Hand-over note after a visit to a maker of wafer probers.

They sell to chip test houses and want a motor-driven test head manipulator. It stands beside the prober and turns the tester's head 180 degrees, from docked above the prober to a service position on the other side. Volume is 60 a year. It is a mid-priced machine; cost matters, but after safe and repeatable docking.

- **Head:** 260 kg, 469 mm across its side faces, 550 mm long. Each side face has four M10 threads, 30 and 85 mm either side of its centre, and two 10 mm dowel holes at 58 mm.
- **Dock:** its centre is 420 mm inside the prober's side wall. The side-face centres then sit 1160 mm above the floor. The last 100 mm must be straight down. Guide pins draw the head up to 3 mm sideways. Height must be settable by 6 mm each way, with pitch and roll.
- **Service:** head turned over, side-face centres no higher than 900 mm.
- **Changeover:** under two minutes. The head must be held firmly when docked, upright and in service.
- **Room:** body at most 450 mm wide and 1800 mm long, without arms and floor supports. Under the prober's wall, 250 mm of depth and 170 mm of height are free. In the aisle, nothing on the floor beyond 650 mm from the body's centre line.
- **Moving:** at most 550 kg without the head; two people roll it into place.
- **Stability:** stands free at 10 degrees of tilt, empty or loaded. Floor anchors and ties to the prober are allowed.
- **Supply:** 230 V single phase, 1500 W; air at 0.5 MPa. Nothing may move if either fails.
- **Surroundings:** clean test floor with people passing. No drips above the prober, no finger traps.

The maker is an equipment builder with machining, sheet-metal, welding and assembly shops. Outside suppliers offer castings, extrusions, mouldings, gears, heat treatment, plating and painting.

# The design

**Where the swing axis has to lie**

The dock is 420 mm inside the prober's wall. I put the body's centre line 230 mm outside that wall, so the head's centre is 650 mm from the axis. The widest part of the body, the drive box, reaches 195 mm and leaves 35 mm to the wall.

Straight arms through the axis would leave the head at 1160 mm on both sides, above the 900 mm service limit. The head therefore sits 169 mm off the axis. The axis is 985 mm high with the lift on its lower stops and 988 mm at the low working end. The head's centre is then at 1157 mm on the prober side and 819 mm in service. Cranks give this offset.

**What the head asks of the drive**

The head's centre turns on a radius of 0.67 m, so it needs 260 kg × 9.81 × 0.67 m = 1.7 kN m. Arms and holder bring this to about 1.9 kN m.

A counterweight would save motor torque. Even at the edge of a 450 mm body it would weigh 260 × 0.67 / 0.225 = 770 kg, above the limit for the whole machine. So the swing is driven directly.

A 750 W brake motor gives 4.8 N m at 1500 rpm. A 10:1 planetary gearhead and a 110:1 cycloidal reducer multiply that to 5.3 kN m before losses. The reducer is rated at 3 kN m and the drive at 2.5 kN m. Speed is 1500 / 1100 = 1.36 rpm, so half a turn at full speed takes 22 s. The motor's 10 N m spring brake holds 11 kN m, far more than the load.

**Two uprights, one lifting frame**

A single upright with the head cantilevered from the reducer would be shorter. The head's middle lies 387 mm from the reducer's output face, so its bearings would see 2.55 kN × 0.387 m = 1.0 kN m of tilting moment. A second upright with a self-aligning 80 mm pillow block takes nearly half the weight instead.

Both bearings must rise together. A lift in each upright would need two synchronised screws. I join two plates with a pair of 19 × 69 mm beams into a U-shaped frame and push it with one 32 × 5 ball screw. The screw stands 17.5 mm from the head's middle plane.

I allow 270 kg for everything that rises. With the head that is 530 kg, or 5.2 kN. Half of this at each end, up to 0.43 m from the nut seat's screws, bends the two beams to about 60 MPa at those screw holes.

The 200 W servo drives through 25:1 and a 2:1 spur pair, which gives 60 rpm and 5 mm/s. The servo drive limits the force to 7.8 kN rated and 12 kN peak. The gearing could deliver about four times the rated value, so that limit must be set and checked.

Two size 30 profile rails guide the frame. The head's side moment of about 1.9 kN m goes almost wholly into the one at the drive end, as the two beams twist easily. Its blocks are 350 mm apart, so each takes 1.9 / 0.35 = 5.4 kN.

**Shaft, cranks and arms**

A 114.3 × 6.35 mm tube carries half the torque to the far arm. Over 591 mm it twists about 1.1 mrad, so the far arm hangs 0.7 mm lower at the head. The trim screws take that out at the dock. Each arm is 15.88 mm plate, 106 mm high and 140 mm at its root. It sees about 20 MPa at its outer row of screw holes.

Cranks, shaft and hub are nickel-plated steel. The shaft's end discs are faced and bored after welding, so the cranks run true to each other. Dowels set the angular position.

**Holding without power or air**

A spring pushes a wedge-nosed pin into one of three notches, 90 degrees apart. At 1.9 kN m and a radius of about 113 mm the pin carries 17 kN. Its flanks slope 7 degrees, and friction there and in its bore keeps it from being driven out. Air draws it with 189 N against a spring of at most 47 N. The motor first creeps to unload the pin. A lobe on the lock disc meets the steel lock block 0.8 degrees past each end.

**Letting the prober place the head**

A rigid holder would fight the guide pins. The aluminium holder hangs on four M16 jack screws, each held between two rubber rings. The screws trim 8 mm each way and set pitch and roll. The rings allow 4 mm of float. The rails' inner faces are 469.2 mm apart and the ties leave 562 mm for the head's length. The head's side passes the jack blocks by 7.7 mm, or 3.7 mm at full float.

**Standing on little floor**

Long supports on both sides would settle stability, but the prober and the aisle limit them. On the aisle side the feet are at 508 mm and the outriggers end at 556 mm. On the prober side the figures are 375 and 430 mm.

I take 4.4 kN on the worse aisle foot, for a floor on which the prober-side foot opposite barely bears. Its outrigger has a 14 mm flange and a downturned edge, milled from S355 bar, and sees about 220 MPa at the edge of the base. The thin flange leaves room for the foot to wind up 12 mm for rolling. The prober-side outriggers are plain 31.75 mm bar over low feet. Their studs reach 152 mm when wound up.

**Covers that open and shut**

The lift opens a seam round both uprights. Inner sleeves close it and still overlap the fixed panels by 7.5 mm at the upper stop. Safety edges on the sleeves run 13 to 18.5 mm ahead of the descending covers, so a trapped finger stops the lift.

**Making sixty a year**

Sixty sets do not repay casting patterns, so the structure is plate, bar and tube. The base is welded first; then the seats for both posts and the screw housing are milled in one set-up. The lifting frame is screwed and dowelled from ground plates and milled beams, so no weld pulls it. Most covers are 1.52 mm sheet on 2.28 mm frames, laser-cut, bent or rolled. Gears are hobbed and hardened. Motors, reducers, rails, screw, bearings, feet, casters and switchgear are bought.

**Cables and service**

Six loops in the drive-end upright carry power, signals, earth and air to the lifting frame. No machine cable crosses the swing joint; the tester's own cable is tied to the far crank. The inverter and servo drive sit in a box between the uprights. The main breaker is reached through an end panel. Above it, on the drive end, the buttons stand in a sheet-metal tray, and about 2.8 m of lead hangs on a hook under them.

Assembly runs from base, posts and feet to rails, screw and lifting frame. Switchgear follows, then swing drive and lock, sleeves and cover frames. The shaft comes next, then the deck with the drive box, arms and holder, and the outer covers last. Shims set the far guide blocks and the pillow block.

**Check against the brief**

- Payload, 260 kg: met by swing (1.9 of 2.5 kN m), lift (5.2 of 7.8 kN) and arms, beams and outriggers (at most 220 of 345 MPa). The strength of guide blocks, pin and posts is still to be worked out, and the whole load-tested.
- Head's size: length met, 562 mm for 550 mm. Width not shown: 469.2 mm between the rails leaves 0.2 mm, so ties and head need tolerances. The rails' holes suit its threads and dowels.
- Dock and service positions: met. The head's centre lies 420 mm inside the prober's wall. It comes down to 1157 mm there and to 819 mm in service.
- Straight descent: met, about 115 mm above the dock, over 100 mm.
- Float: met in travel, 4 mm for 3 mm. At about 300 N/mm that takes 0.9 kN; the prober's maker has to say if the guide pins bear it. The rings' stiffness and repeated docking are to be tested.
- Height setting: met by screws and lift together. The screws trim 8 mm each way, but the head's weight presses the rings by an estimated 2.3 mm. That leaves 5.7 mm before the pins that end the trim touch. The lift makes up the rest, as it can stop 3 mm below 1160 mm or anywhere above. Pitch and roll use the same screws; the angles are to be asked.
- Changeover: to be tested. Raising takes 24 s, the middle 150 degrees 18 s and lowering 32 s with the last 10 mm at 1 mm/s, 74 s in all. The swing creeps within 15 degrees of each end, and 46 s remain for that, for the pin and for carrying the buttons out of the scanners' field.
- Held in three positions: met by pin and brake when docked and in service. Upright, the head's weight shifts it 4 mm, to the end of the rings' float; to be tested, and the holder needs a clamp if it rocks there.
- Body: met, 390 of 450 mm wide and about 1620 of 1800 mm long over the inlets.
- Floor room: met, with 200 of 250 mm of depth and 152 of 170 mm of height under the prober, and 556 of 650 mm into the aisle.
- Mass: not shown yet. The pieces add up to roughly 500 kg, only 50 kg under the limit; to be weighed. Four 200 kg casters carry it; rolling by two people is to be tried.
- Tilt, empty: met by estimate, about 25 degrees for 10; to be tested.
- Tilt, head in service: met. The common centre of gravity is 1.9 / 7.5 = 0.25 m out and 0.25 m inside the feet. To tip at 10 degrees it must be 1.4 m high; the head's centre is below 1 m. Upright it tips soonest lengthwise, as it lies about 0.33 m inside the far feet, and the two heights are 1.9 and 1.8 m.
- Tilt, head over the prober: missed standing free. The head hangs 275 mm outside the feet and I estimate about 8 degrees. The aisle outriggers must be anchored before a head is fitted, with anchors still to be sized. The prober-side ones have holes for ties.
- Supply: met by estimate. The controller must let the swing turn only with the lift raised, so the 750 W motor sets the peak, at about 1 of 1.5 kW with losses.
- Failure of power or air: met in principle by two spring brakes (lift: 80 kN for 5.2 kN) and the sprung pin; to be tested.
- Cleanliness: to be tested. Reducer and bearings are sealed, and the open gears are low in the pedestal.
- Finger traps: missed at the turning cranks and arms, which have no guard, only hold-to-run buttons and an emergency stop. Before release it must get safety scanners that stop swing and lift before anyone can reach into the space that cranks, arms and head sweep, though a passer-by may then interrupt a changeover. Their number, places and fields have still to be worked out from the measured stopping time and the prober's outline, so that neither prober nor body hides anyone; the model doesn't have them. The buttons are kept on the drive end, as on the drive box they would be worked beside the sweep. If the machine stops in 0.5 s, a walk at 1.6 m/s and 1.2 m for reach put the field's edge 0.8 + 1.2 = 2.0 m from the cranks. That is 1.4 m from the drive end's panel, and the lead reaches 2.8 m; its length is to be checked again once the field is set. To be tested at the seams.
- Cost: not costed; to be priced before release.

One more gap stays open: the swing has slow-down sensors and a hard stop, but no separate overtravel switch. It must get one at each end.

design.py (build123d, millimetres) builds the pieces and their assembly, and ends with product, the parts list, where each made piece names the folder of its shop programs. Its other words: bodies: what moves as one, the first standing still; joins: how the copies of a body hold; joints: a tree, each at 0 in the pose drawn; stops: copies that meet at the end of a range; couples: gears, screws, belts and cables; springs: their two ends; cables: drawn only; order: each copy with the way it comes from, and how far; show: about six seconds of the product at work; carries: the load of its use; yearly: how many are made in a year; spec: the ratings, loads, sizes and flows of such a product; drives: what moves each axis; tools: tool points with their payload; tolerances: datums, sizes and fits that matter, by piece. Part 1 of 4:

FILE: design.py
"""Hinge manipulator for a wafer prober's test head: a lifting frame with a 180 degree swing."""

import math
from functools import cache

from build123d import *


# ---------------------------------------------------------------- stock
SKIN, FRAME, BRACKET = 1.52, 2.28, 3.04  # sheet for covers, cover frames and brackets
PLATE_S, PLATE_M, PLATE_L, PLATE_XL = 12.7, 15.88, 19.05, 25.4
GROUND_M, GROUND_L, GROUND_XL = 15.2, 18.4, 24.6  # the same plate, ground on both faces
SEAM = 0.6  # gap between two panels
CLEAR = {3: 3.4, 4: 4.5, 5: 5.5, 6: 6.6, 8: 9, 10: 11, 12: 13.5, 16: 17.5, 20: 22}  # ISO 273 clearance holes
CLINCH = {4: 5.4, 5: 6.4}  # holes for self-clinching nuts
STANDOFF_HOLE, SET_HOLE = 7.1, 6.6  # for M5 clinch standoffs; for the M5 screws of a cover whose gaps are set at assembly
FIT = 0.04  # play of a spigot, off the shaft
SHIM = SKIN  # nominal: each shim is chosen at assembly
LEAD_IN = 0.8

# ---------------------------------------------------------------- pedestal: x across, y from the drive end, z from the floor
LENGTH, HALF = 1500, 160
INSIDE = HALF - SKIN
SKIRT_Z, SPLIT_Z, SIDE_TOP, END_TOP, SHOULDER_Z, AXIS_Z = 100, 436, 735, 750, 860, 985
PARTING = 1.5  # gap between the fixed covers and those that lift
CORNER_X, CORNER_Y = 118, 152
SHOULDER_Y, NOTCH_NEAR, NOTCH_FAR, DECK_Z = 240, 560, 1255, 460
DRIVE_HALF, DRIVE_R, OVERHANG, DRIVE_LIP = 95, 155, 100, 21
HOOD_Z, HOOD_SPLIT = 940, 935  # centre of the far upright's arch, and the seam in its inner face
OPENING_W, OPENING_H, OPENING_Z = 48, 62, 319
RATING_W, RATING_H, RATING_Z = 100, 72, 697
DUCT_W, DUCT_D, DUCT_TOP, DUCT_YS = 174, 22, 410, (342, 1118)
BOX_HALF, BOX_W, BOX_TOP, BOX_Y, BOX_GAP = 195, 200, 670, 880, 4
BOX_Z = DECK_Z + BOX_GAP + BRACKET
BOX_YS = (BOX_Y - BOX_W / 2, BOX_Y + BOX_W / 2)
WINDOW_W, WINDOW_H, WINDOW_Z, WINDOW_LAP, PANE = 100, 125, 570, 10, 3

# ---------------------------------------------------------------- cover screws, all M5
LOW_Z, TOP_Z = 137, 707
END_X, END_ZS = 104, (LOW_Z, 397, 475, TOP_Z)
CORNER_SCREWS = [(78, LOW_Z), (78, TOP_Z)]  # (y, z)
EDGE_Y, EDGE_ZS = 167, (LOW_Z, 405, 467, TOP_Z)
POST_IN, POST_OUT, NEAR_MID_Z, FAR_MID_Z = 22, 50, 678, 640  # from a notch wall
RIGHT_NOTCH_SCREWS = [(POST_OUT, z) for z in EDGE_ZS[2:]] + [(POST_IN, NEAR_MID_Z)]
LEFT_NOTCH_SCREWS = RIGHT_NOTCH_SCREWS + [(POST_IN, z) for z in EDGE_ZS[2:]]
DECK_FRAME_Y, DECK_FLANGE = 142, 32  # each side of the box's middle
MID_Y = BOX_Y - DECK_FRAME_Y + DECK_FLANGE / 2
WALL_X, WALL_LOW_Z = 136, 503
NEAR_WALL_SCREWS = [(s * WALL_X, z) for s in (-1, 1) for z in (WALL_LOW_Z, TOP_Z)]  # (x, z)
FAR_WALL_SCREWS = [(s * WALL_X, z) for s in (-1, 1) for z in (WALL_LOW_Z, 785, 912)]
SKIRT_X, SKIRT_SCREW_Z = 122, 803
PIVOT_SCREWS = [(NOTCH_NEAR - 15, z) for z in (757, 925)]
HOOD_SCREWS = [(NOTCH_FAR + 32, z) for z in (765, 885)]
INNER_SCREWS = [(s * 110, 775) for s in (-1, 1)]
FAR_TOP_SCREWS = [(s * 123, 1005) for s in (-1, 1)]
LIP_SCREWS = [(s * (DRIVE_HALF + 11), y) for s in (-1, 1) for y in (60, 194)]
DUCT_SCREW_ZS = (170, 340)
WAY_W, WAY_H, WAY_R, WAY_Z = 110, 60, 15, sum(DUCT_SCREW_ZS) / 2  # for the prober's cables, behind each duct cover
BOX_SCREWS = [(s * 120, BOX_Y + t * (DECK_FRAME_Y - DECK_FLANGE / 2)) for s in (-1, 1) for t in (-1, 1)]
BOX_TAB_X, BOX_TAB_W, GLAND_X = 180, 80, 40
GROMMET_D, GROMMET_HOLE = 32, 22
GROMMETS = [(s * 177, y + t * 76) for s in (-1, 1) for y in BOX_YS for t in (-1, 1)]
CABLE_HOLE, CABLE_HOLES = 64, [(s * 95, BOX_Y) for s in (-1, 1)]

# ---------------------------------------------------------------- base, outriggers, feet
BASE_Z, BASE_HALF, BASE_INSET = 90, 155, 5
BASE_TOP = BASE_Z + PLATE_M
SEAT_Z, SEAT_RIM = BASE_TOP - 1, 2  # the seats of both posts and of the ball screw's housing are milled in one plane
RIB_X, RIB_W, RIB_H, RIB_Y0, RIB_L = 62, 12.7, 44.45, 1000, 375
KEEL_X, KEEL_Y0, KEEL_L = 98, 296, 776  # two box tubes under the base, against twist
KEEL_W, KEEL_H, KEEL_WALL, KEEL_R = 76.2, 38.1, 3.18, 6
LEG_W, LEG_ROOT, LEG_BOLT_XS = 101.6, 10, (30, 125)
GREY_TIP, GREY_FOOT, GREY_H, GREY_WALL, GREY_FILLET, GREY_TOE = 556, 508, 34.925, 14, 6.35, 8
GREY_ROOT_WALL = 38  # the downturned edge widens from the tip to the root
GREY_BOLT_YS, GREY_FOOT_Y = (3, 34), 2  # from the middle, away from the downturned edge
BLACK_TIP, BLACK_FOOT, BLACK_H, BLACK_BOLT_Y, BLACK_SINK = 430, 375, 31.75, 28, 12.4
GREY_ANCHOR, BLACK_TIES = 400, [(-412, s * 35) for s in (-1, 1)]  # for M12 floor anchors, and for the ties to the prober
NEAR_LEG_Y, GREY_FAR_Y, BLACK_FAR_Y = 243, 1125, 1210
BASE_FEET, FOOT_RAISED = [(0, y) for y in (50, LENGTH / 2, LENGTH - 50)], 12
FOOT_D, PAD_D, PAD_H, NUT_H, THIN_NUT_H = 72, 64, 5, 14.8, 8
TALL_FOOT, LOW_FOOT, FOOT_HEX = (19, 32, 38), (11, 19, 20), 13  # tops of disc, cup and neck; each outrigger's foot winds up 12 for rolling
CASTERS = [(s * 110, y) for y in (108, LENGTH - 108) for s in (-1, 1)]
CASTER_HOLES, CASTER_PLATE = [(s * 32, t * 34) for s in (-1, 1) for t in (-1, 1)], 4
WHEEL_D, WHEEL_W, TRAIL = 65, 40, 22
FRAME_TOP, FAR_WALL_TOP, FOOT_TAB, TAB_HOLE = 715, 920, 30, 19  # cover frames
END_FLANGE, NOTCH_FLANGE, GATE_HALF, GATE_TOP, LEG_TAB_X = 178, 62, 100, 430, 127

# ---------------------------------------------------------------- lift
STROKE, OVERRUN, LEAD = 120, 3, 5  # the stops lie beyond both working ends; for transport the frame is set down on the lower ones
TRAVEL = STROKE + 2 * OVERRUN
DRIVE_Y = 453  # face of the drive plate that takes the reducer
FAR_PLATE_Y = 1332
GUIDE_H, SEAT, RAIL_W, RAIL_H, BLOCK_W, BLOCK_L, BLOCK_HOLE = 45, 17, 28, 26, 60, 98, 20  # size 30 profile rail
BLOCK_ZS = (215, 565)
RAIL_L, RAIL_MID = 600, (sum(BLOCK_ZS) + TRAVEL) / 2
RAIL_HOLES, RAIL_FOOT = [(0, 80 * (k + 0.5)) for k in range(-4, 4)], 14
BAR_W, BAR_L = 50.8, RAIL_L + 4
POST_W, POST_D, POST_WALL, POST_R, POST_TOP = 152.4, 50.8, 4.76, 9, RAIL_MID + BAR_L / 2
NEAR_SEAT_Y, FAR_SEAT_Y = DRIVE_Y - GROUND_XL - GUIDE_H, FAR_PLATE_Y + GROUND_L + SHIM + GUIDE_H
POST_YS = (NEAR_SEAT_Y - SEAT - POST_D / 2, FAR_SEAT_Y + SEAT + POST_D / 2)
SOLE_W, SOLE_L, SOLE_H, SOLE_R, SOLE_DOWEL_D = 166, 108, 18, 8, 10
SOLE_BOLTS, SOLE_DOWELS = [(s * 50, t * 41) for s in (-1, 1) for t in (-1, 1)], [(s * 50, 0) for s in (-1, 1)]
POST_Z = SEAT_Z + SOLE_H
BEAM_X, BEAM_W, BEAM_H, BEAM_Z, BEAM_BOLT, BEAM_DOWEL_D, BEAM_DOWEL_L = 70, 19.05, 69, 224, 22, 8, 32
BEAM_L, BEAM_MID = FAR_PLATE_Y - DRIVE_Y, BEAM_Z + BEAM_H / 2
BEAM_BOLTS, BEAM_DOWELS = [(s * BEAM_X, BEAM_MID + t * BEAM_BOLT) for s in (-1, 1) for t in (-1, 1)], [(s * BEAM_X, BEAM_MID) for s in (-1, 1)]
BEAM_TIES = [(BEAM_L * k / 12, BEAM_H / 2) for k in range(1, 12, 2)]  # for the mill's screws, and then for cable ties
COLUMN_HALF, COLUMN_Z0 = 90, 160
BLOCK_TAPS = [(s * BLOCK_HOLE, t * BLOCK_HOLE) for s in (-1, 1) for t in (-1, 1)]
BLOCK_HOLES = [(x, z + v - AXIS_Z) for z in BLOCK_ZS for x, v in BLOCK_TAPS]
SCREW_Y, SCREW_D, JOURNAL_D, SCREW_TOP = BOX_Y, 32, 25, 380
NUT_D, NUT_FLANGE, NUT_FLATS, NUT_FLANGE_H, NUT_L, NUT_PCD = 50, 80, 62, 12, 52, 65  # DIN 69051 ball nut
NUT_SEAT_W, NUT_SEAT_YS, NUT_SEAT_ROWS = 164, (-115, 48), (-98, 30)  # from the ball screw
NUT_SEAT_BOLTS = [(s * BEAM_X, y) for s in (-1, 1) for y in NUT_SEAT_ROWS]
STOP_RODS, STOP_ROD_L = [(s * 28, -90) for s in (-1, 1)], 300  # they pass through the nut seat, with a collar under it and one over it
STOP_D, STOP_BORE, STOP_PAD_H, STOP_COLLAR_H = 40, 20, 5, 15
THRUST_D, THRUST_H, THRUST_Z = 52, 30, 12  # 7205 pair
LOCKNUT_D, LOCKNUT_H = 38, 7  # KM5
HOUSING_D, HOUSING_FLANGE, HOUSING_FLANGE_H, HOUSING_PILOT, HOUSING_BORE, HOUSING_PCD = 74, 110, 13, 56, 44, 95
HOUSING_H = THRUST_Z + THRUST_H
CAP_H, CAP_PCD = 6.35, 63
MODULE, GEAR_TEETH, PINION_TEETH, GEAR_FACE, PINION_FACE, GEAR_HUB, GEAR_HUB_D, BACKLASH = 2, 64, 32, 18, 20, 15, 38, 0.15
GEAR_Z = SEAT_Z + HOUSING_H
PINION_Z = GEAR_Z + GEAR_HUB - 1
MOTOR_Y = SCREW_Y + MODULE * (GEAR_TEETH + PINION_TEETH) / 2
STAND_H, STAND_D, STAND_W, STAND_L = 82, 14.287, 104, 70
STAND_HOLES = [(s * 42, t * 20) for s in (-1, 1) for t in (-1, 1)]
STAND_TOP = BASE_TOP + STAND_H + PLATE_S
SERVO_W, SERVO_SPIGOT, SERVO_PCD, SERVO_SHAFT, LIFT_SHAFT, LIFT_HEAD_L, SERVO_L, LIFT_RATIO = 60, 50, 70, 14, 16, 80, 135, 25
SWITCH_X, SWITCH_OUT, SWITCH_H, SWITCH_SET = 104, 28, 54, 3  # the sensors see the beam's edge at each working end, and slide 3 each way
SWITCH_ZS = (BEAM_Z + OVERRUN, BEAM_Z + BEAM_H + OVERRUN + STROKE)
SWITCH_FOOT = [(SWITCH_X + 26, s * 15) for s in (-1, 1)]
SWITCH_Y, SWITCH_FACE = BOX_Y - DECK_FRAME_Y - SWITCH_OUT, BEAM_X + BEAM_W / 2 + 2
STANDOFF, BOSS_D = 12, 16
SLEEVE_HALF, SLEEVE_Z0, NEAR_SLEEVE_TOP, FAR_SLEEVE_TOP = INSIDE - STANDOFF, 600, 850, 940
SLEEVE_ZS, SADDLE_SCREW, SADDLE_BOLTS, SADDLE_SINK = (748, 793, 838), 25, [(x, 0) for x in (-72, -24, 24, 72)], 9
# A safety edge fills the groove under each edge of the covers that lift, and runs ahead of it: a finger in the open seam stops the descent
EDGE_W, EDGE_H, EDGE_HOLE, EDGE_LEAD_X = 8, 18, 6, 100
SIDE_EDGE_Z, END_EDGE_Z, WALL_EDGE_Z = (top - EDGE_H / 2 for top in (SIDE_TOP - 0.5, END_TOP - 0.5, FAR_SLEEVE_TOP))
NEAR_LEAD_YS, FAR_LEAD_YS = (60, 500), (1290, 1440)

# ---------------------------------------------------------------- swing drive
REDUCER_D, REDUCER_FLANGE, REDUCER_FLANGE_H, REDUCER_PCD, REDUCER_RATIO = 235, 282, 25, 259, 110
REDUCER_BACK, OUTPUT_Y, OUTPUT_D, OUTPUT_PILOT, OUTPUT_PCD = 395, 510, 190, 60, 116
ADAPTER_D, ADAPTER_H, ADAPTER_PILOT, ADAPTER_PCD = 200, 25, 150, 176
HEAD_D, HEAD_SPIGOT, HEAD_PCD, HEAD_SHAFT, HEAD_RATIO = 120, 80, 100, 25, 10
MOTOR_FACE, B5_D, B5_SPIGOT, B5_PCD, B5_HOLE, B5_SHAFT, B5_H = 262, 200, 130, 165, 12, 19, 12  # IEC 80 B5
LOCK_R, LOBE_R, OVERSWING, NOTCH_DEPTH, NOTCH_R, NOTCH_PLAY = 120, 150, 0.8, 17, 3.5, 0.1  # the lobe meets the lock block's flanks 0.8 degrees past each end
PIN_D, PIN_L, PIN_TIP, PIN_TAPER, PIN_ENTRY, LOCK_STROKE = 20, 68, 13, 7, 13, 15  # the wedge finds a notch that is 0.7 degrees off
LOCK_Y, PIN_Z = OUTPUT_Y + GROUND_L / 2, AXIS_Z - LOCK_R + PIN_ENTRY - PIN_L
LOCK_HALF, LOCK_Z0, LOCK_STEP_Z, LOCK_TOP, LOCK_STEP_Y, LOCK_END = 40, 766, 840, 862, 492, 541
LOCK_ROWS, LOCK_DOWEL_D, LOCK_DOWEL_L = (780, 827), 12, 45
LOCK_BOLTS, LOCK_DOWELS = [(s * 26, z) for s in (-1, 1) for z in LOCK_ROWS], [(0, z) for z in LOCK_ROWS]
KEY_D, KEY_L, KEY_Z, KEYWAY_W, KEYWAY_DEPTH = 6, 14, 825, 6.35, 2.5  # a dowel keeps the wedge square to the disc
SPRING_WIRE, SPRING_D, SPRING_COILS, SPRING_FREE, SPRING_L = 1.5, 18, 11, 75, PIN_Z - LOCK_Z0  # 31 N locked, 47 N withdrawn
BUFFER_Z, BUFFER_D, BUFFER_H, BUFFER_SINK = 851, 12, 12, 10.5
CYLINDER_W, CYLINDER_L = 40, 45
CYLINDER_HOLES = [(s * 14, t * 14) for s in (-1, 1) for t in (-1, 1)]
SENSOR_D, SENSOR_L, SENSOR_HOLE, SENSOR_SCREW_Z = 12, 50, 12.5, 799
SENSOR_TILT, SENSOR_R, SHELF_R = 26, 151.5, 167.5  # from plumb; from the swing axis to the sensors' faces, and to their shelf
SENSOR_SIDES = (-15, 15)  # along the shelf: home, 4 degrees before the end of travel; slow-down, 15 degrees before it
VALVE_AT, JUNCTION_AT, EAR = (-100, 770), (100, 770), 4
DOWEL_D, DOWEL_L, DOWEL_PCD = 10, 55, 160

# ---------------------------------------------------------------- shaft, cranks, arms
DISC_D, DISC_H, DISC_PCD = 210, 20, 160
SHAFT_BORE, DISC_RELIEF, TUBE_D, TUBE_WALL, REGISTER = 80, 88, 114.3, 6.35, 4
CLOCK_D, CLOCK_HOLES = 12, [(DISC_PCD / 2, 0)]  # one dowel at each end clocks hub, cranks and shaft
HUB_D, HUB_BORE, HUB_SINK = 200, 40, 18
NEAR_CRANK_Y, FAR_CRANK_Y = 567, 1228  # outer faces
NEAR_DISC_Y, FAR_DISC_Y = NEAR_CRANK_Y + GROUND_M, FAR_CRANK_Y - GROUND_M
HUB_H = NEAR_CRANK_Y - OUTPUT_Y - GROUND_L
TUBE_L = FAR_DISC_Y - NEAR_DISC_Y - 2 * DISC_H
STUB_L, STUB_BORE, STUB_FLANGE, STUB_FLANGE_H, STUB_PCD = 167, 50.8, 124, 12, 104
PILLOW_H, PILLOW_L, PILLOW_W, PILLOW_FOOT, PILLOW_BOLT, PILLOW_HOLE = 88.9, 292, 78, 35, 116, 25  # UCP216
PILLOW_Y, PILLOW_BOLTS = FAR_PLATE_Y + GROUND_L / 2, [(s * PILLOW_BOLT, 0) for s in (-1, 1)]
SADDLE_Z, SADDLE_W = AXIS_Z - PILLOW_H - SHIM - PLATE_L, 86
CRANK_HALF, CRANK_TOP, CRANK_CUT, CRANK_TOE, CRANK_REACH, CRANK_DROP, CRANK_HEEL = 100, 105, 30, 40, 195, 245, 275
ARM_ROOT, ARM_ROOT_H, ARM_H, ARM_TIP, ARM_NECK = 64, 140, 106, 840, 450
ARM_BOLTS = [(x, z - CRANK_DROP) for x in (100, 168) for z in (36, 94, 122)]
ARM_DOWELS = [(x, 108 - CRANK_DROP) for x in (80, 146)]
ARM_YS = (NEAR_DISC_Y + PLATE_M, FAR_DISC_Y - PLATE_M)  # inner faces
# The holder hangs on four jack screws, which set the head's height, pitch and roll. Each is held between two rubber rings, so that the prober's
# guide pins draw the head into line (4 each way, at about 300 N/mm) and its weight comes onto the prober over 2.3 of lift
REACH, TRIM, FLOAT = 650, 8, 4
JACK_X, JACK_IN, JACK_W, JACK_L, JACK_H, JACK_BOLT, JACK_DEPTH = 150, 30, 63.5, 73, 19.05, 20, 52
JACK_Z, JACK_BOLTS = AXIS_Z - CRANK_DROP - JACK_H / 2, [(s * JACK_BOLT, -JACK_IN - PLATE_M / 2) for s in (-1, 1)]
RING_D, RING_BORE, RING_H, RING_SQUEEZE, RING_SEAT = 48, 28, 20, 2.5, 2
SPOOL_D, SPOOL_FLANGE, SPOOL_L, SPOOL_STEP, SPOOL_BORE = 50, 4, 25, 27.8, 16.2
RING_AT = JACK_H / 2 - RING_SEAT  # from the block's middle
SPOOL_AT = RING_AT + RING_H - RING_SQUEEZE
HOLDER_L, HOLDER_H, HOLDER_T, HOLDER_Z, TIE_H = 600, 63.5, 50.8, 816, 50.8
HOLDER_JACK = 16  # from a rail's outer face to its jack screws; its inner face keeps the head's side clear of the jacks
HOLDER_YS = (ARM_YS[0] + JACK_IN - HOLDER_JACK, ARM_YS[1] - JACK_IN + HOLDER_JACK)  # outer faces
TIE_L = HOLDER_YS[1] - HOLDER_YS[0] - 2 * HOLDER_T
CATCH_X, CATCH_D, CATCH_L, CATCH_DEPTH = 119, 12, 50, 20  # dowels that stand free in the arms' slots end the trim, and catch the holder
HEAD_BOLTS, HEAD_DOWELS = [(x, 0) for x in (-85, -30, 30, 85)], [(s * 58, 0) for s in (-1, 1)]
TIE_X, TIE_BOLT = (HOLDER_L - PLATE_L) / 2, 14
CLIP_X0, CLIP_X1, CLIP_H, CLIP_XS = -70, 30, 30, (-45, 5)

# ---------------------------------------------------------------- electrics
PANEL_Y, PANEL_HALF, PANEL_TOP, PANEL_FLANGE, PANEL_XS = 165, 128, 640, 24, (-90, 0, 90)
BREAKER_Y, HAT_HALF, HAT_FOOT, HAT_H = 85, 50, 22, 120
DEVICES = {  # on the electrical plate: x, z, width, height, depth
    "Mains filter": (85, 185, 50, 75, 45),
    "Power supply": (-55, 185, 98, 82, 38),
    "Contactor": (96, OPENING_Z, 45, 70, 75),
    "Second contactor": (-96, OPENING_Z, 45, 70, 75),
    "Safety relay": (88, 455, 24, 95, 105),
    "Controller": (-20, 572, 110, 80, 70),
}
BREAKER = (0, OPENING_Z, 50, 86, 56)
BOX_DEVICES = {  # on the box's floor: x, y, width along y, length along x, height
    "Inverter": (-90, BOX_YS[0] + 20, 68, 125, 140),
    "Servo drive": (-90, BOX_YS[1] - 20, 45, 125, 160),
    "Braking resistor": (75, BOX_YS[0] + 20, 40, 140, 22),
}
BOARD_W, BOARD_H, BOARD_T, BOARD_X, BOARD_Z, BOARD_STANDOFF = 150, 90, 1.6, -25, 452, 10
BOARD_HOLES = [(s * (BOARD_W / 2 - 5), t * (BOARD_H / 2 - 5)) for s in (-1, 1) for t in (-1, 1)]
BOARD_PLUGS = {"supply": (-56, -33), "lift brake": (-41, -33), "drives": (-19, -33), "low limit": (7, -33), "high limit": (29, -33), "enable": (50, -33),
               "swing brake": (-57, 33), "controller": (-18, 33), "trunk": (38, 33)}
SOCKET_H = 9
PANEL_EARTH, BASE_EARTH, BOX_EARTH, LIFT_EARTH, INLET_EARTH = (30, 150), (52, 130), (150, BOX_Y), (72, 790), (-115, 1400)  # each has its own M5 screw
POST_FACE = POST_YS[0] - POST_D / 2
STAY_Z, STAY_H, STAY_FRONT, STAY_WING = 480, 42, 122, 148
STAY_SCREWS, BRACE_SCREWS = [(s * 50, STAY_Z + 24) for s in (-1, 1)], [(s * 112, STAY_Z - 24) for s in (-1, 1)]
MOTOR_LANE, BRAKE_LANE, AIR_LANE, ENCODER_LANE, TRUNK_LANE, EARTH_LANE = LANES = -102, -120, -138, 102, 120, 138  # x of the hanging loops
STAY_CLIP_Z, LIFT_CLIP_Z, CLIP_AXIS, CLIP_TIE, CLIP_BASE = STAY_Z + 32, 695, 9, 14, 2
INLET_X, INLET_L, INLETS = 92, 16, {20: 175, 14: 215}  # mains and air, in the far end: thread and height
PLUG_AT = (-105, 830)
# The pendant stands in a tray on the drive end, over a hook for its lead, which leaves through the breaker panel at (x, z)
TRAY_Z, TRAY_D, HOOK_Z, HOOK_D, TRAY_LIP, PENDANT_LEAD = 590, 40, 544, 54, 14, (-72, 400)

UP, DOWN, RIGHT, LEFT, BACK, FRONT = (0, 0, 1), (0, 0, -1), (1, 0, 0), (-1, 0, 0), (0, 1, 0), (0, -1, 0)
ON = (Align.CENTER, Align.CENTER, Align.MIN)
UNDER = (Align.CENTER, Align.CENTER, Align.MAX)


# ================================================================ helpers
def row(way, points):
    """Places whose z points that way."""
    return [Plane(origin=p, z_dir=way).location for p in points]


def level(z, points, way=UP):
    return row(way, [(x, y, z) for x, y in points])


def across(y, points, way=FRONT):
    return row(way, [(x, y, z) for x, z in points])


def beside(x, points):
    return row(RIGHT if x > 0 else LEFT, [(x, y, z) for y, z in points])


def circle(d, count, start=0, at=(0, 0)):
    angles = [math.radians(start + 360 * k / count) for k in range(count)]
    return [(at[0] + d / 2 * math.cos(a), at[1] + d / 2 * math.sin(a)) for a in angles]


def shifted(points, x=0, y=0):
    return [(u + x, v + y) for u, v in points]


def on_shelf(side, r):
    """(x, z) of a point r from the swing axis along the sensors, and that far aside."""
    sin, cos = math.sin(math.radians(SENSOR_TILT)), math.cos(math.radians(SENSOR_TILT))
    return r * sin + side * cos, AXIS_Z - r * cos + side * sin


def sensor_places(r):
    """Their z points at the lock disc."""
    return [Pos(x, 0, z) * Rot(0, -SENSOR_TILT, 0) for x, z in (on_shelf(side, r) for side in SENSOR_SIDES)]


def ears(x, z, w, h, d):
    """The two mounting holes of a piece of switchgear."""
    return [(x, z + s * (h / 2 + 8)) for s in (-1, 1)]


def box_ears(x, y, w, length, h):
    return [(x + s * (length / 2 + 8), y) for s in (-1, 1)]


def holes(places, d, depth):
    with Locations(*places):
        Cylinder(d / 2, depth, align=UNDER, mode=Mode.SUBTRACT)


def block(xs, ys, zs, mode=Mode.ADD):
    with Locations((min(xs), min(ys), min(zs))):
        Box(*(abs(b - a) for a, b in (xs, ys, zs)), align=Align.MIN, mode=mode)


def rounds(d, z0, z1, mode=Mode.ADD, at=(0, 0)):
    with Locations((*at, z0)):
        Cylinder(d / 2, z1 - z0, align=ON, mode=mode)


def front(y):
    """A sketch plane with x and z; it extrudes toward -y."""
    return Plane.XZ.offset(-y)


def outline(plane, points, radius=0):
    with BuildSketch(plane) as s:
        with BuildLine():
            Polyline(*points, close=True)
        make_face()
        if radius:
            fillet(s.vertices(), radius)
    return s.sketch


def window(plane, at, w, h, radius):
    with BuildSketch(plane) as s:
        with Locations(at):
            RectangleRounded(w, h, radius)
    return s.sketch


def arch(plane, half, z0, centre, radius=None, corner=0):
    """Upright sides under an arc about (0, centre)."""
    radius = radius or half
    spring = centre + math.sqrt(radius**2 - half**2)
    with BuildSketch(plane) as s:
        with BuildLine():
            Polyline((-half, spring), (-half, z0), (half, z0), (half, spring))
            ThreePointArc((half, spring), (0, centre + radius), (-half, spring))
        make_face()
        if corner:
            fillet(s.vertices().group_by(Axis.Y)[-1], corner)
    return s.sketch


def folded(plane, points, t):
    """The section of bent sheet that lies to the left of a path; the inside radius is one thickness."""
    path = [Vector(*p) for p in points]
    normals = [Vector(-(b - a).Y, (b - a).X).normalized() * t for a, b in zip(path, path[1:])]
    mitres = [(m + n) / (1 + m.dot(n) / t**2) for m, n in zip(normals, normals[1:])]
    other = [p + by for p, by in zip(path, [normals[0], *mitres, normals[-1]])]
    with BuildSketch(plane) as s:
        with BuildLine():
            Polyline(*path, *other[::-1], close=True)
        make_face()
        for p, q, m, n in zip(path[1:], other[1:], normals, normals[1:]):
            for corner, radius in zip((p, q) if m.cross(n).Z > 0 else (q, p), (2 * t, t)):
                fillet(s.vertices().sort_by_distance(corner)[0], radius)
    return s.sketch


def turned(points):
    """Half a section, as (diameter, z)."""
    return outline(Plane.XZ, [(d / 2, z) for d, z in points])


def pointed_hole(d, depth):
    """What a drill takes out under z = 0, with its point."""
    with BuildPart(mode=Mode.PRIVATE) as p:
        revolve(turned([(0, 0), (d, 0), (d, -depth), (0, -depth - 0.3 * d)]), Axis.Z)
    return p.part


def lead_in(part, *rims, size=LEAD_IN):
    """Chamfers the circular edges given as (diameter, z)."""
    edges = part.edges().filter_by(GeomType.CIRCLE)
    chamfer([e for e in edges for d, z in rims if abs(2 * e.radius - d) < 0.001 and (e.arc_center - Vector(0, 0, z)).length < 0.001], size)


def spur_teeth(plane, teeth):
    """Involute teeth of 20 degrees, the first on +x."""
    pitch = MODULE * teeth / 2
    base, root, tip = pitch * math.cos(math.radians(20)), pitch - 1.25 * MODULE, pitch + MODULE
    involute = lambda r: math.tan(math.acos(base / r)) - math.acos(base / r)
    half = lambda r: (math.pi * MODULE / 2 - BACKLASH) / (2 * pitch) + involute(pitch) - involute(r)
    foot = max(base, root + 0.4 * MODULE)
    flank = [(root, half(foot) + 0.25 * MODULE / root)] + [(r, half(r)) for r in (foot + (tip - foot) * k / 3 for k in range(4))]
    polar = lambda r, a: (r * math.cos(a), r * math.sin(a))
    corners = [polar(r, 2 * math.pi * k / teeth + s * a) for k in range(teeth) for s in (-1, 1) for r, a in flank[::-s]]
    with BuildSketch(plane) as s:
        with BuildLine():
            for k in range(0, len(corners), 10):
                p = (corners + corners[:1])[k : k + 11]
                Line(p[0], p[1]), Spline(*p[1:5]), Line(p[4], p[5]), Spline(*p[5:9]), Polyline(*p[8:])
        make_face()
    return s.sketch


def foot_tab(x0, x1, y=0):
    """The flange by which a cover frame stands on the base."""
    extrude(folded(Plane.YZ.offset(x0), [(y, BASE_TOP + 4 * FRAME), (y, BASE_TOP), (y + FOOT_TAB, BASE_TOP)], FRAME), x1 - x0, dir=RIGHT)


def frame_channel(half, y, flange, top):
    """A wall across the pedestal with a flange along each side."""
    z0 = BASE_TOP + 2 * FRAME
    extrude(folded(Plane.XY.offset(z0), [(-half, flange), (-half, y), (half, y), (half, flange)], FRAME), top - z0, dir=UP)


# ================================================================ where screws and holes stand
FAR_END = Pos(0, LENGTH, 0) * Rot(0, 0, 180)
BOTH_ENDS = (Pos(), FAR_END)
NOTCH_FRAMES = (Pos(0, NOTCH_NEAR, 0) * Rot(0, 0, 180), Pos(0, NOTCH_FAR, 0))
DECK_FRAMES = (Pos(0, BOX_Y - DECK_FRAME_Y, 0), Pos(0, BOX_Y + DECK_FRAME_Y, 0) * Rot(0, 0, 180))
LEG_TABS = level(BASE_TOP + FRAME, [(s * LEG_TAB_X, TAB_HOLE) for s in (-1, 1)])
END_FEET = [f * p for f in BOTH_ENDS for p in LEG_TABS]
LEG_FEET = [f * p for f in NOTCH_FRAMES + DECK_FRAMES for p in LEG_TABS]
PANEL_FEET = level(BASE_TOP + FRAME, [(x, PANEL_Y + TAB_HOLE) for x in PANEL_XS])
CASTER_SCREWS = [(x + u, y + v) for x, y in CASTERS for u, v in CASTER_HOLES]
GREY_LEGS = ((NEAR_LEG_Y, 1), (GREY_FAR_Y, -1))
GREY_SCREWS = [(x, y + s * v) for y, s in GREY_LEGS for x in LEG_BOLT_XS for v in GREY_BOLT_YS]
GREY_FEET = [(GREY_FOOT, y + s * GREY_FOOT_Y) for y, s in GREY_LEGS]
BLACK_HOLES = [(-x, s * BLACK_BOLT_Y) for x in LEG_BOLT_XS for s in (-1, 1)]
BLACK_SCREWS = [p for y in (NEAR_LEG_Y, BLACK_FAR_Y) for p in shifted(BLACK_HOLES, 0, y)]
BLACK_FEET = [(-BLACK_FOOT, y) for y in (NEAR_LEG_Y, BLACK_FAR_Y)]
HOUSING_HOLES, CAP_HOLES, NUT_HOLES = circle(HOUSING_PCD, 4, 45), circle(CAP_PCD, 4), circle(NUT_PCD, 4, 45) + circle(NUT_PCD, 2, 90)
SERVO_HOLES = circle(SERVO_PCD, 4, 45)
REDUCER_HOLES, OUTPUT_HOLES, DISC_HOLES = circle(REDUCER_PCD, 12, 15), circle(OUTPUT_PCD, 12, 15), circle(DISC_PCD, 6, 30)
ADAPTER_HOLES, HEAD_HOLES, B5_HOLES, DOWEL_HOLES = circle(ADAPTER_PCD, 6), circle(HEAD_PCD, 4, 45), circle(B5_PCD, 4, 45), circle(DOWEL_PCD, 3)[1:]
TOOLING_HOLES, STUB_HOLES = circle(DISC_PCD, 3, 60), circle(STUB_PCD, 6)
POST_BOLTS, POST_DOWELS = ([p for y in POST_YS for p in shifted(points, 0, y)] for points in (SOLE_BOLTS, SOLE_DOWELS))
VALVE_HOLES = [(VALVE_AT[0] + s * 28, VALVE_AT[1]) for s in (-1, 1)]
JUNCTION_HOLES = [(JUNCTION_AT[0], JUNCTION_AT[1] + s * 42) for s in (-1, 1)]
HAT_HOLES = [(s * (HAT_HALF + HAT_FOOT / 2 + 2), OPENING_Z + t * 40) for s in (-1, 1) for t in (-1, 1)]
DEVICE_HOLES = [p for sizes in DEVICES.values() for p in ears(*sizes)]
BOX_DEVICE_HOLES = [p for sizes in BOX_DEVICES.values() for p in box_ears(*sizes)]
BOX_TABS = [(s * BOX_TAB_X, y) for y in BOX_YS for s in (-1, 1)]
DUCT_SCREWS = [(y, z) for y in DUCT_YS for z in DUCT_SCREW_ZS]
LOWER_SIDE_SCREWS = [(y, z) for y in (EDGE_Y, LENGTH - EDGE_Y, MID_Y) for z in EDGE_ZS[:2]]
RIGHT_SIDE_SCREWS = [(EDGE_Y, z) for z in EDGE_ZS[2:]] + [(NOTCH_NEAR - y, z) for y, z in RIGHT_NOTCH_SCREWS]
LEFT_SIDE_SCREWS = [(EDGE_Y, z) for z in EDGE_ZS[2:]] + [(NOTCH_NEAR - y, z) for y, z in LEFT_NOTCH_SCREWS]
FAR_SIDE_SCREWS = [(LENGTH - EDGE_Y, z) for z in EDGE_ZS[2:]] + [(NOTCH_FAR + POST_IN, FAR_MID_Z)]
NEAR_SLEEVE_YS = (SKIN + STANDOFF, NOTCH_NEAR - FRAME - STANDOFF)  # inner faces
FAR_SLEEVE_YS = (NOTCH_FAR + SKIN + STANDOFF, LENGTH - SKIN - STANDOFF)
NEAR_SLEEVE_SCREWS = [(DRIVE_Y - GROUND_XL / 2, z) for z in SLEEVE_ZS]
FAR_SLEEVE_SCREWS = [(PILLOW_Y + s * SADDLE_SCREW, SADDLE_Z + PLATE_L / 2) for s in (-1, 1)]
SKIRT_SCREWS = [(s * SKIRT_X, SKIRT_SCREW_Z) for s in (-1, 1)]
SWITCH_SCREWS = [p for z in SWITCH_ZS for p in shifted(SWITCH_FOOT, 0, z)]
STAY_CLIPS = [(x, STAY_CLIP_Z) for x in LANES]
LIFT_CLIPS = [(x, LIFT_CLIP_Z) for x in (MOTOR_LANE, BRAKE_LANE, ENCODER_LANE, TRUNK_LANE)]

# holes for clinch nuts, each on the face that its screw comes from
SIDE_NUTS = CORNER_SCREWS + [(EDGE_Y, z) for z in EDGE_ZS]
END_NUTS = across(SKIN, [(s * END_X, z) for s in (-1, 1) for z in END_ZS]) + beside(-INSIDE, SIDE_NUTS) + beside(INSIDE, SIDE_NUTS)
NEAR_NOTCH_NUTS = across(SKIN, NEAR_WALL_SCREWS) + beside(-INSIDE, RIGHT_NOTCH_SCREWS) + beside(INSIDE, LEFT_NOTCH_SCREWS)
FAR_NOTCH_NUTS = across(SKIN, FAR_WALL_SCREWS) + [q for s in (-1, 1) for q in beside(s * INSIDE, [(POST_IN, FAR_MID_Z)])]
DECK_NUTS = level(DECK_Z - SKIN, [(x, DECK_FLANGE / 2) for x, y in BOX_SCREWS[::2]])
NEAR_DECK_NUTS = across(0, SWITCH_SCREWS) + [q for s in (-1, 1) for q in beside(s * INSIDE, [(DECK_FLANGE / 2, z) for z in EDGE_ZS[:2]])]
PIVOT_NUTS = beside(-INSIDE, PIVOT_SCREWS) + beside(INSIDE, PIVOT_SCREWS)
STAY_NUTS = across(PANEL_Y + FRAME, BRACE_SCREWS) + across(POST_FACE, STAY_CLIPS, BACK)


# ================================================================ fixed frame
def base_plate(seat):
    """seat: the thickness that stays under the posts and the ball screw's housing."""
    with BuildPart() as p:
        extrude(window(Plane.XY, (0, LENGTH / 2), 2 * BASE_HALF, LENGTH - 2 * BASE_INSET, 6), PLATE_M)
        for y in POST_YS:
            extrude(window(Plane.XY.offset(seat), (0, y), SOLE_W + 2 * SEAT_RIM, SOLE_L + 2 * SEAT_RIM, SOLE_R + SEAT_RIM), PLATE_M, mode=Mode.SUBTRACT)
        rounds(HOUSING_FLANGE + 2 * SEAT_RIM, seat, 2 * PLATE_M, Mode.SUBTRACT, (0, SCREW_Y))
        tabs = [(q.position.X, q.position.Y) for q in END_FEET + LEG_FEET + PANEL_FEET]
        holes(level(PLATE_M, [BASE_EARTH, INLET_EARTH]), 5, PLATE_M)
        holes(level(PLATE_M, tabs + CASTER_SCREWS), 6, PLATE_M)
        holes(level(PLATE_M, shifted(HOUSING_HOLES, 0, SCREW_Y) + shifted(STAND_HOLES, 0, MOTOR_Y)), 8, PLATE_M)
        holes(level(PLATE_M, POST_DOWELS), SOLE_DOWEL_D, PLATE_M)
        holes(level(PLATE_M, GREY_SCREWS + BLACK_SCREWS + POST_BOLTS), 12, PLATE_M)
        holes(level(PLATE_M, BASE_FEET + shifted(STOP_RODS, 0, SCREW_Y)), 16, PLATE_M)
        holes(level(PLATE_M, [(0, SCREW_Y)]), HOUSING_PILOT, PLATE_M)
    return p.part


def make_base_plate():
    """It has no lightening holes, so that it guards the gears from below."""
    return base_plate(SEAT_Z - BASE_Z)


def make_base_rib():
    with BuildPart() as p:
        Box(RIB_W, RIB_L, RIB_H, align=(Align.CENTER, Align.MIN, Align.MIN))
    return p.part


def box_tube(w, h, wall, radius, length):
    with BuildPart() as p:
        with BuildSketch():
            RectangleRounded(w, h, radius)
            RectangleRounded(w - 2 * wall, h - 2 * wall, radius - wall, mode=Mode.SUBTRACT)
        extrude(amount=length)
    return p.part


def make_keel():
    return box_tube(KEEL_W, KEEL_H, KEEL_WALL, KEEL_R, KEEL_L)


def make_far_post():
    return box_tube(POST_W, POST_D, POST_WALL, POST_R, POST_TOP - POST_Z)


def make_near_post():
    with BuildPart() as p:
        add(make_far_post())
        holes(across(-POST_D / 2, shifted(STAY_SCREWS, 0, -POST_Z)), 5, POST_WALL)
    return p.part


def make_rail_bar():
    with BuildPart() as p:
        Box(BAR_W, BAR_L, PLATE_L, align=ON)
        block((-BAR_W, RAIL_W / 2), (-BAR_L, BAR_L), (SEAT, PLATE_L), Mode.SUBTRACT)  # the rail's seat and shoulder
        holes(level(SEAT, RAIL_HOLES), 8, SEAT)
    return p.part


def make_post_sole():
    with BuildPart() as p:
        extrude(window(Plane.XY, (0, 0), SOLE_W, SOLE_L, SOLE_R), SOLE_H)
        holes(level(SOLE_H, SOLE_BOLTS), CLEAR[12], SOLE_H)
        holes(level(SOLE_H, SOLE_DOWELS), SOLE_DOWEL_D, SOLE_H)
        holes([Pos(0, 0, SOLE_H)], 41, SOLE_H)  # passes the far foot's stud
    return p.part


def grey_outrigger(side):
    """An angle with its downturned edge at -y (side 1) or +y (side -1); z = 0 is its top."""
    edge = -side * LEG_W / 2
    wall = [(LEG_ROOT, edge), (GREY_TIP, edge), (GREY_TIP, edge + side * GREY_WALL), (LEG_ROOT, edge + side * GREY_ROOT_WALL)]
    with BuildPart() as p:
        block((LEG_ROOT, GREY_TIP), (edge, -edge), (-GREY_WALL, 0))
        extrude(outline(Plane.XY.offset(-GREY_H), wall), GREY_H - GREY_WALL, dir=UP)
        toe, root = p.edges().group_by(SortBy.LENGTH)[-1].sort_by(Axis.Z)
        fillet(root, GREY_FILLET)
        fillet(p.edges().sort_by_distance(toe.center())[0], GREY_TOE)
        holes(level(0, [(x, side * y) for x in LEG_BOLT_XS for y in GREY_BOLT_YS] + [(GREY_ANCHOR, side * GREY_FOOT_Y)]), CLEAR[12], GREY_WALL)
        holes(level(0, [(GREY_FOOT, side * GREY_FOOT_Y)]), 16, GREY_WALL)
    return p.part


def make_near_outrigger():
    return grey_outrigger(1)


def make_far_outrigger():
    return grey_outrigger(-1)


def make_black_outrigger():
    with BuildPart() as p:
        block((-BLACK_TIP, -LEG_ROOT), (-LEG_W / 2, LEG_W / 2), (-BLACK_H, 0))
        holes(level(0, BLACK_HOLES + BLACK_TIES), CLEAR[12], BLACK_H)
        holes(level(-BLACK_H, BLACK_HOLES, DOWN), 20, BLACK_SINK)
        holes(level(0, [(-BLACK_FOOT, 0)]), 16, BLACK_H)
    return p.part


# ================================================================ cover frames: y = 0 is the outside of the cover, z = 0 the floor
def legs(y):
    """The two tabs by which a frame stands on the base."""
    for s in (-1, 1):
        foot_tab(s * LEG_TAB_X - 20, s * LEG_TAB_X + 20, y)
    holes(LEG_TABS, CLEAR[6], FRAME)


def make_end_frame():
    """One blank serves both ends: the near one leaves the inlets' holes empty."""
    with BuildPart() as p:
        frame_channel(INSIDE, SKIN, END_FLANGE, FRAME_TOP)
        legs(SKIN)
        extrude(window(front(SKIN + FRAME), (0, 467), 180, 446, 12), FRAME, mode=Mode.SUBTRACT)
        extrude(window(Plane.YZ, (86, 422), 125, 510, 12), HALF, both=True, mode=Mode.SUBTRACT)
        holes(END_NUTS, CLINCH[5], FRAME)
        for d, z in INLETS.items():
            holes(across(SKIN, [(INLET_X, z)]), d + 0.4, FRAME)
    return p.part


def gate(y):
    """Two legs, and the opening between them that the lifting frame and the cables pass."""
    legs(y)
    extrude(window(front(y + FRAME), (0, GATE_TOP / 2), 2 * GATE_HALF, GATE_TOP, 12), FRAME, mode=Mode.SUBTRACT)


def notch_frame(nuts, top):
    with BuildPart() as p:
        frame_channel(INSIDE, SKIN, NOTCH_FLANGE, FRAME_TOP)
        block((-WALL_X - 14, WALL_X + 14), (SKIN, SKIN + FRAME), (GATE_TOP, top))
        gate(SKIN)
        extrude(window(front(SKIN + FRAME), (0, (GATE_TOP + top) / 2), 2 * GATE_HALF, top - GATE_TOP - 88, 12), FRAME, mode=Mode.SUBTRACT)
        holes(nuts, CLINCH[5], FRAME)
    return p.part


def make_near_notch_frame():
    return notch_frame(NEAR_NOTCH_NUTS, FRAME_TOP)


def make_far_notch_frame():
    return notch_frame(FAR_NOTCH_NUTS, FAR_WALL_TOP)


def make_deck_frame():
    """One blank serves both places: the far one leaves the holes for the sensors and the side panels empty."""
    top, half = DECK_Z - SKIN, INSIDE - 12
    with BuildPart() as p:
        frame_channel(INSIDE, 0, DECK_FLANGE, top - 2 * FRAME)
        extrude(folded(Plane.YZ, [(DECK_FLANGE, top), (0, top), (0, top - 4 * FRAME)], FRAME), half, both=True)
        gate(0)
        holes(DECK_NUTS + NEAR_DECK_NUTS, CLINCH[5], FRAME)
    return p.part


# ================================================================ fixed covers
def corner_cover(side):
    path = [(side * (CORNER_X + SEAM), 0), (side * HALF, 0), (side * HALF, CORNER_Y - SEAM)][::side]
    with BuildPart() as p:
        extrude(folded(Plane.XY.offset(SKIRT_Z), path, SKIN), SIDE_TOP - PARTING - SKIRT_Z, dir=UP)
        block((side * (CORNER_X + SEAM), side * (HALF - 2 * SKIN)), (0, SKIN), (SKIRT_Z, END_TOP - PARTING))
        holes(beside(side * HALF, CORNER_SCREWS), CLEAR[5], SKIN)
    return p.part


def make_right_corner_cover():
    return corner_cover(1)


def make_left_corner_cover():
    return corner_cover(-1)


def flat_panel(us, zs, screws):
    """A panel that lies in XY, with y as the height above the floor."""
    extrude(window(Plane.XY, (sum(us) / 2, sum(zs) / 2), us[1] - us[0], zs[1] - zs[0], 1), SKIN)
    holes(level(SKIN, screws), CLEAR[5], SKIN)


def make_upper_end_panel():
    with BuildPart() as p:
        flat_panel((-CORNER_X, CORNER_X), (SPLIT_Z + SEAM, END_TOP - PARTING), [(s * END_X, z) for s in (-1, 1) for z in END_ZS[2:]])
    return p.part


def lower_end_panel():
    flat_panel((-CORNER_X, CORNER_X), (SKIRT_Z, SPLIT_Z), [(s * END_X, z) for s in (-1, 1) for z in END_ZS[:2]])


def make_rear_panel():
    with BuildPart() as p:
        lower_end_panel()
        for d, z in INLETS.items():
            holes(level(SKIN, [(INLET_X, z)]), d + 11, SKIN)
    return p.part


def make_breaker_panel():
    with BuildPart() as p:
        lower_end_panel()
        extrude(window(Plane.XY, (0, OPENING_Z), OPENING_W, OPENING_H, 1.5), SKIN, mode=Mode.SUBTRACT)
        holes(level(SKIN, [PENDANT_LEAD]), GROMMET_HOLE, SKIN)
    return p.part


def make_right_side_panel():
    with BuildPart() as p:
        flat_panel((CORNER_Y, LENGTH - CORNER_Y), (SKIRT_Z, SPLIT_Z), LOWER_SIDE_SCREWS)
    return p.part

def make_left_side_panel():
    with BuildPart() as p:
        add(make_right_side_panel())
        holes(level(SKIN, DUCT_SCREWS), STANDOFF_HOLE, SKIN)
        for y in DUCT_YS:
            extrude(window(Plane.XY, (y, WAY_Z), WAY_W, WAY_H, WAY_R), SKIN, mode=Mode.SUBTRACT)
    return p.part


def make_right_tower_panel():
    with BuildPart() as p:
        flat_panel((CORNER_Y, NOTCH_NEAR), (SPLIT_Z + SEAM, SIDE_TOP - PARTING), RIGHT_SIDE_SCREWS)
    return p.part


def make_left_tower_panel():
    with BuildPart() as p:
        flat_panel((CORNER_Y, NOTCH_NEAR), (SPLIT_Z + SEAM, SIDE_TOP - PARTING), LEFT_SIDE_SCREWS)
    return p.part


def make_far_tower_panel():
    with BuildPart() as p:
        flat_panel((NOTCH_FAR, LENGTH - CORNER_Y), (SPLIT_Z + SEAM, SIDE_TOP - PARTING), FAR_SIDE_SCREWS)
    return p.part


def make_near_notch_panel():
    with BuildPart() as p:
        flat_panel((SEAM - INSIDE, INSIDE - SEAM), (SPLIT_Z + SEAM, SIDE_TOP - PARTING), NEAR_WALL_SCREWS)
    return p.part


def make_far_notch_panel():
    """The hood slides up past its edges."""
    with BuildPart() as p:
        flat_panel((PARTING - INSIDE, INSIDE - PARTING), (SPLIT_Z + SEAM, HOOD_SPLIT - PARTING), FAR_WALL_SCREWS)
    return p.part


def make_deck():
    low = SPLIT_Z + SEAM
    with BuildPart() as p:
        extrude(folded(front(NOTCH_FAR - SEAM), [(HALF, low), (HALF, DECK_Z), (-HALF, DECK_Z), (-HALF, low)], SKIN), NOTCH_FAR - NOTCH_NEAR - 2 * SEAM, dir=FRONT)
        holes(level(DECK_Z, BOX_SCREWS), CLEAR[6], SKIN)
        holes(level(DECK_Z, CABLE_HOLES), CABLE_HOLE, SKIN)
    return p.part


def make_duct_cover():
    """Open below; x = 0 is the side panel."""
    half = DUCT_W / 2
    with BuildPart() as p:
        extrude(folded(Plane.XY.offset(SKIRT_Z), [(0, half), (-DUCT_D, half), (-DUCT_D, -half), (0, -half)], SKIN), DUCT_TOP - 2 * SKIN - SKIRT_Z, dir=UP)
        extrude(folded(Plane.XZ, [(0, DUCT_TOP), (-DUCT_D, DUCT_TOP), (-DUCT_D, DUCT_TOP - 4 * SKIN)], SKIN), half - 2 * SKIN - SEAM, both=True)
        holes(beside(-DUCT_D, [(0, z) for z in DUCT_SCREW_ZS]), CLEAR[5], SKIN)
    return p.part


def make_box_floor():
    with BuildPart() as p:
        extrude(window(Plane.XY, (0, BOX_Y), 2 * BOX_HALF - 2, 2 * BOX_W - 1, 3), BRACKET)
        holes(level(BRACKET, BOX_SCREWS + BOX_TABS), CLEAR[5], BRACKET)
        holes(level(BRACKET, GROMMETS), GROMMET_HOLE, BRACKET)
        holes(level(BRACKET, CABLE_HOLES), CABLE_HOLE, BRACKET)
        holes(level(BRACKET, BOX_DEVICE_HOLES), CLINCH[4], BRACKET)
        holes(level(BRACKET, [BOX_EARTH]), CLINCH[5], BRACKET)
    return p.part


def make_box_hood():
    """One half of the box; z = 0 is the top of its floor."""
    top, low = BOX_TOP - BOX_Z, 2 * SKIN
    with BuildPart() as p:
        extrude(folded(Plane.XZ, [(BOX_HALF, low), (BOX_HALF, top), (-BOX_HALF, top), (-BOX_HALF, low)], SKIN), (BOX_W - SEAM) / 2, both=True)
        for s in (-1, 1):
            extrude(folded(Plane.XZ, [(s * (BOX_TAB_X - 10), 0), (s * BOX_HALF, 0), (s * BOX_HALF, 2 * low)][::s], SKIN), BOX_TAB_W / 2, both=True)
        holes(level(SKIN, [(s * BOX_TAB_X, 0) for s in (-1, 1)]), CLINCH[5], SKIN)
        holes(level(top, [(GLAND_X, 0)]), GROMMET_HOLE, SKIN)
        extrude(window(Plane.YZ.offset(-BOX_HALF), (0, WINDOW_Z - BOX_Z), WINDOW_W, WINDOW_H, 4), SKIN, mode=Mode.SUBTRACT)
    return p.part


def make_box_side():
    with BuildPart() as p:
        with BuildSketch() as s:
            Rectangle(2 * (BOX_HALF - SKIN), BOX_TOP - SKIN - BOX_Z, align=(Align.CENTER, Align.MIN))
            fillet(s.vertices(), SKIN)
        extrude(amount=SKIN)
    return p.part


def make_box_window():
    with BuildPart() as p:
        extrude(window(Plane.XY, (0, 0), WINDOW_W + 2 * WINDOW_LAP, WINDOW_H + 2 * WINDOW_LAP, 4), PANE)
    return p.part


# ================================================================ covers that lift
def make_pivot_wrap():
    with BuildPart() as p:
        extrude(arch(front(NOTCH_NEAR), HALF, SIDE_TOP, AXIS_Z), NOTCH_NEAR, dir=FRONT)
        extrude(arch(front(NOTCH_NEAR), INSIDE, SIDE_TOP, AXIS_Z), NOTCH_NEAR, dir=FRONT, mode=Mode.SUBTRACT)
        block((-HALF, HALF), (0, SHOULDER_Y), (SHOULDER_Z, AXIS_Z + HALF), Mode.SUBTRACT)
        across_edges = p.edges().filter_by(Axis.X)
        fillet(across_edges.group_by(Axis.Y)[0], 2 * SKIN)
        fillet([e for e in p.edges().filter_by(Axis.X) if abs(e.center().Y - SHOULDER_Y) + abs(e.center().Z - SHOULDER_Z) < 0.1], SKIN)
        for s in (-1, 1):
            holes(beside(s * HALF, PIVOT_SCREWS), CLEAR[5], SKIN)
    return p.part


def make_shoulder():
    with BuildPart() as p:
        extrude(folded(Plane.YZ, [(SHOULDER_Y, AXIS_Z), (SHOULDER_Y, SHOULDER_Z), (0, SHOULDER_Z), (0, END_TOP)], SKIN), INSIDE, both=True)
        extrude(arch(front(SHOULDER_Y + SKIN), INSIDE, SHOULDER_Z + 20, AXIS_Z), SKIN, dir=FRONT)
        extrude(arch(front(SHOULDER_Y + SKIN), DRIVE_HALF - 8, SHOULDER_Z + 20, AXIS_Z, DRIVE_R - 12, 10), SKIN, dir=FRONT, mode=Mode.SUBTRACT)  # passes the motor
        holes(across(0, SKIRT_SCREWS), SET_HOLE, SKIN)
        holes(level(SHOULDER_Z, LIP_SCREWS), CLINCH[5], SKIN)
    return p.part


def make_pivot_face():
    """Closes the pivot housing round the hub."""
    z0, z1, y = SIDE_TOP, PIVOT_SCREWS[1][1] + 25, NOTCH_NEAR
    with BuildPart() as p:
        extrude(folded(Plane.XY.offset(z0), [(INSIDE, y - 26), (INSIDE, y), (-INSIDE, y), (-INSIDE, y - 26)], FRAME), z1 - z0, dir=UP)
        block((3 * FRAME - INSIDE, INSIDE - 3 * FRAME), (y - FRAME, y), (z1, z1 + 4))
        extrude(arch(front(y), INSIDE - SEAM, z1 + 4, AXIS_Z), FRAME, dir=FRONT)
        holes(across(y, [(0, AXIS_Z)], BACK), HUB_D + 6, FRAME)
        holes(across(y, INNER_SCREWS, BACK), SET_HOLE, FRAME)
        holes(PIVOT_NUTS, CLINCH[5], FRAME)
    return p.part


def make_drive_wrap():
    low, length = SHOULDER_Z + 2 * SKIN, SHOULDER_Y - SEAM + OVERHANG
    with BuildPart() as p:
        extrude(arch(front(SHOULDER_Y - SEAM), DRIVE_HALF, low, AXIS_Z, DRIVE_R, 2 * SKIN), length, dir=FRONT)
        extrude(arch(front(SHOULDER_Y - SEAM), DRIVE_HALF - SKIN, low, AXIS_Z, DRIVE_R - SKIN, SKIN), length, dir=FRONT, mode=Mode.SUBTRACT)
        for s in (-1, 1):
            path = [(s * (DRIVE_HALF - SKIN), low + 5), (s * (DRIVE_HALF - SKIN), SHOULDER_Z), (s * (DRIVE_HALF + DRIVE_LIP), SHOULDER_Z)][::s]
            extrude(folded(front(SHOULDER_Y - 3), path, SKIN), SHOULDER_Y - 6, dir=FRONT)
        fillet([e for e in p.edges().filter_by(Axis.Z) if abs(e.center().X) > DRIVE_HALF + DRIVE_LIP - 0.1], 4)
        holes(level(SHOULDER_Z + SKIN, LIP_SCREWS), CLEAR[5], SKIN)
    return p.part


def make_drive_end():
    low, half = SHOULDER_Z + 2 * SKIN, DRIVE_HALF - SKIN
    with BuildPart() as p:
        extrude(folded(Plane.YZ, [(-OVERHANG, AXIS_Z), (-OVERHANG, low), (10, low)], SKIN), half, both=True)
        extrude(arch(front(SKIN - OVERHANG), half, low + 20, AXIS_Z, DRIVE_R - SKIN, SKIN), SKIN, dir=FRONT)
    return p.part


def make_hood_wrap():
    with BuildPart() as p:
        extrude(arch(front(LENGTH), HALF, SIDE_TOP, HOOD_Z), LENGTH - NOTCH_FAR, dir=FRONT)
        extrude(arch(front(LENGTH), INSIDE, SIDE_TOP, HOOD_Z), LENGTH - NOTCH_FAR, dir=FRONT, mode=Mode.SUBTRACT)
        for s in (-1, 1):
            holes(beside(s * HALF, HOOD_SCREWS), SET_HOLE, SKIN)
    return p.part


def make_hood_end():
    with BuildPart() as p:
        extrude(arch(Plane.XY, INSIDE, END_TOP, HOOD_Z), SKIN, dir=UP)
        holes(level(SKIN, SKIRT_SCREWS), SET_HOLE, SKIN)
    return p.part


def make_hood_rim():
    """Welded into the hood's mouth; it carries the upper face."""
    with BuildPart() as p:
        extrude(arch(Plane.XY, INSIDE, HOOD_SPLIT, HOOD_Z), FRAME, dir=UP)
        extrude(arch(Plane.XY, INSIDE - 38, HOOD_SPLIT, HOOD_Z), FRAME, dir=UP, mode=Mode.SUBTRACT)
        holes(level(FRAME, FAR_TOP_SCREWS), CLINCH[5], FRAME)
    return p.part


def make_hood_upper_face():
    with BuildPart() as p:
        extrude(arch(Plane.XY, INSIDE - SEAM, HOOD_SPLIT, HOOD_Z), SKIN, dir=UP)
        extrude(arch(Plane.XY, SHAFT_BORE / 2 + 3, HOOD_SPLIT, AXIS_Z), SKIN, dir=UP, mode=Mode.SUBTRACT)
        holes(level(SKIN, FAR_TOP_SCREWS), CLEAR[5], SKIN)
    return p.part
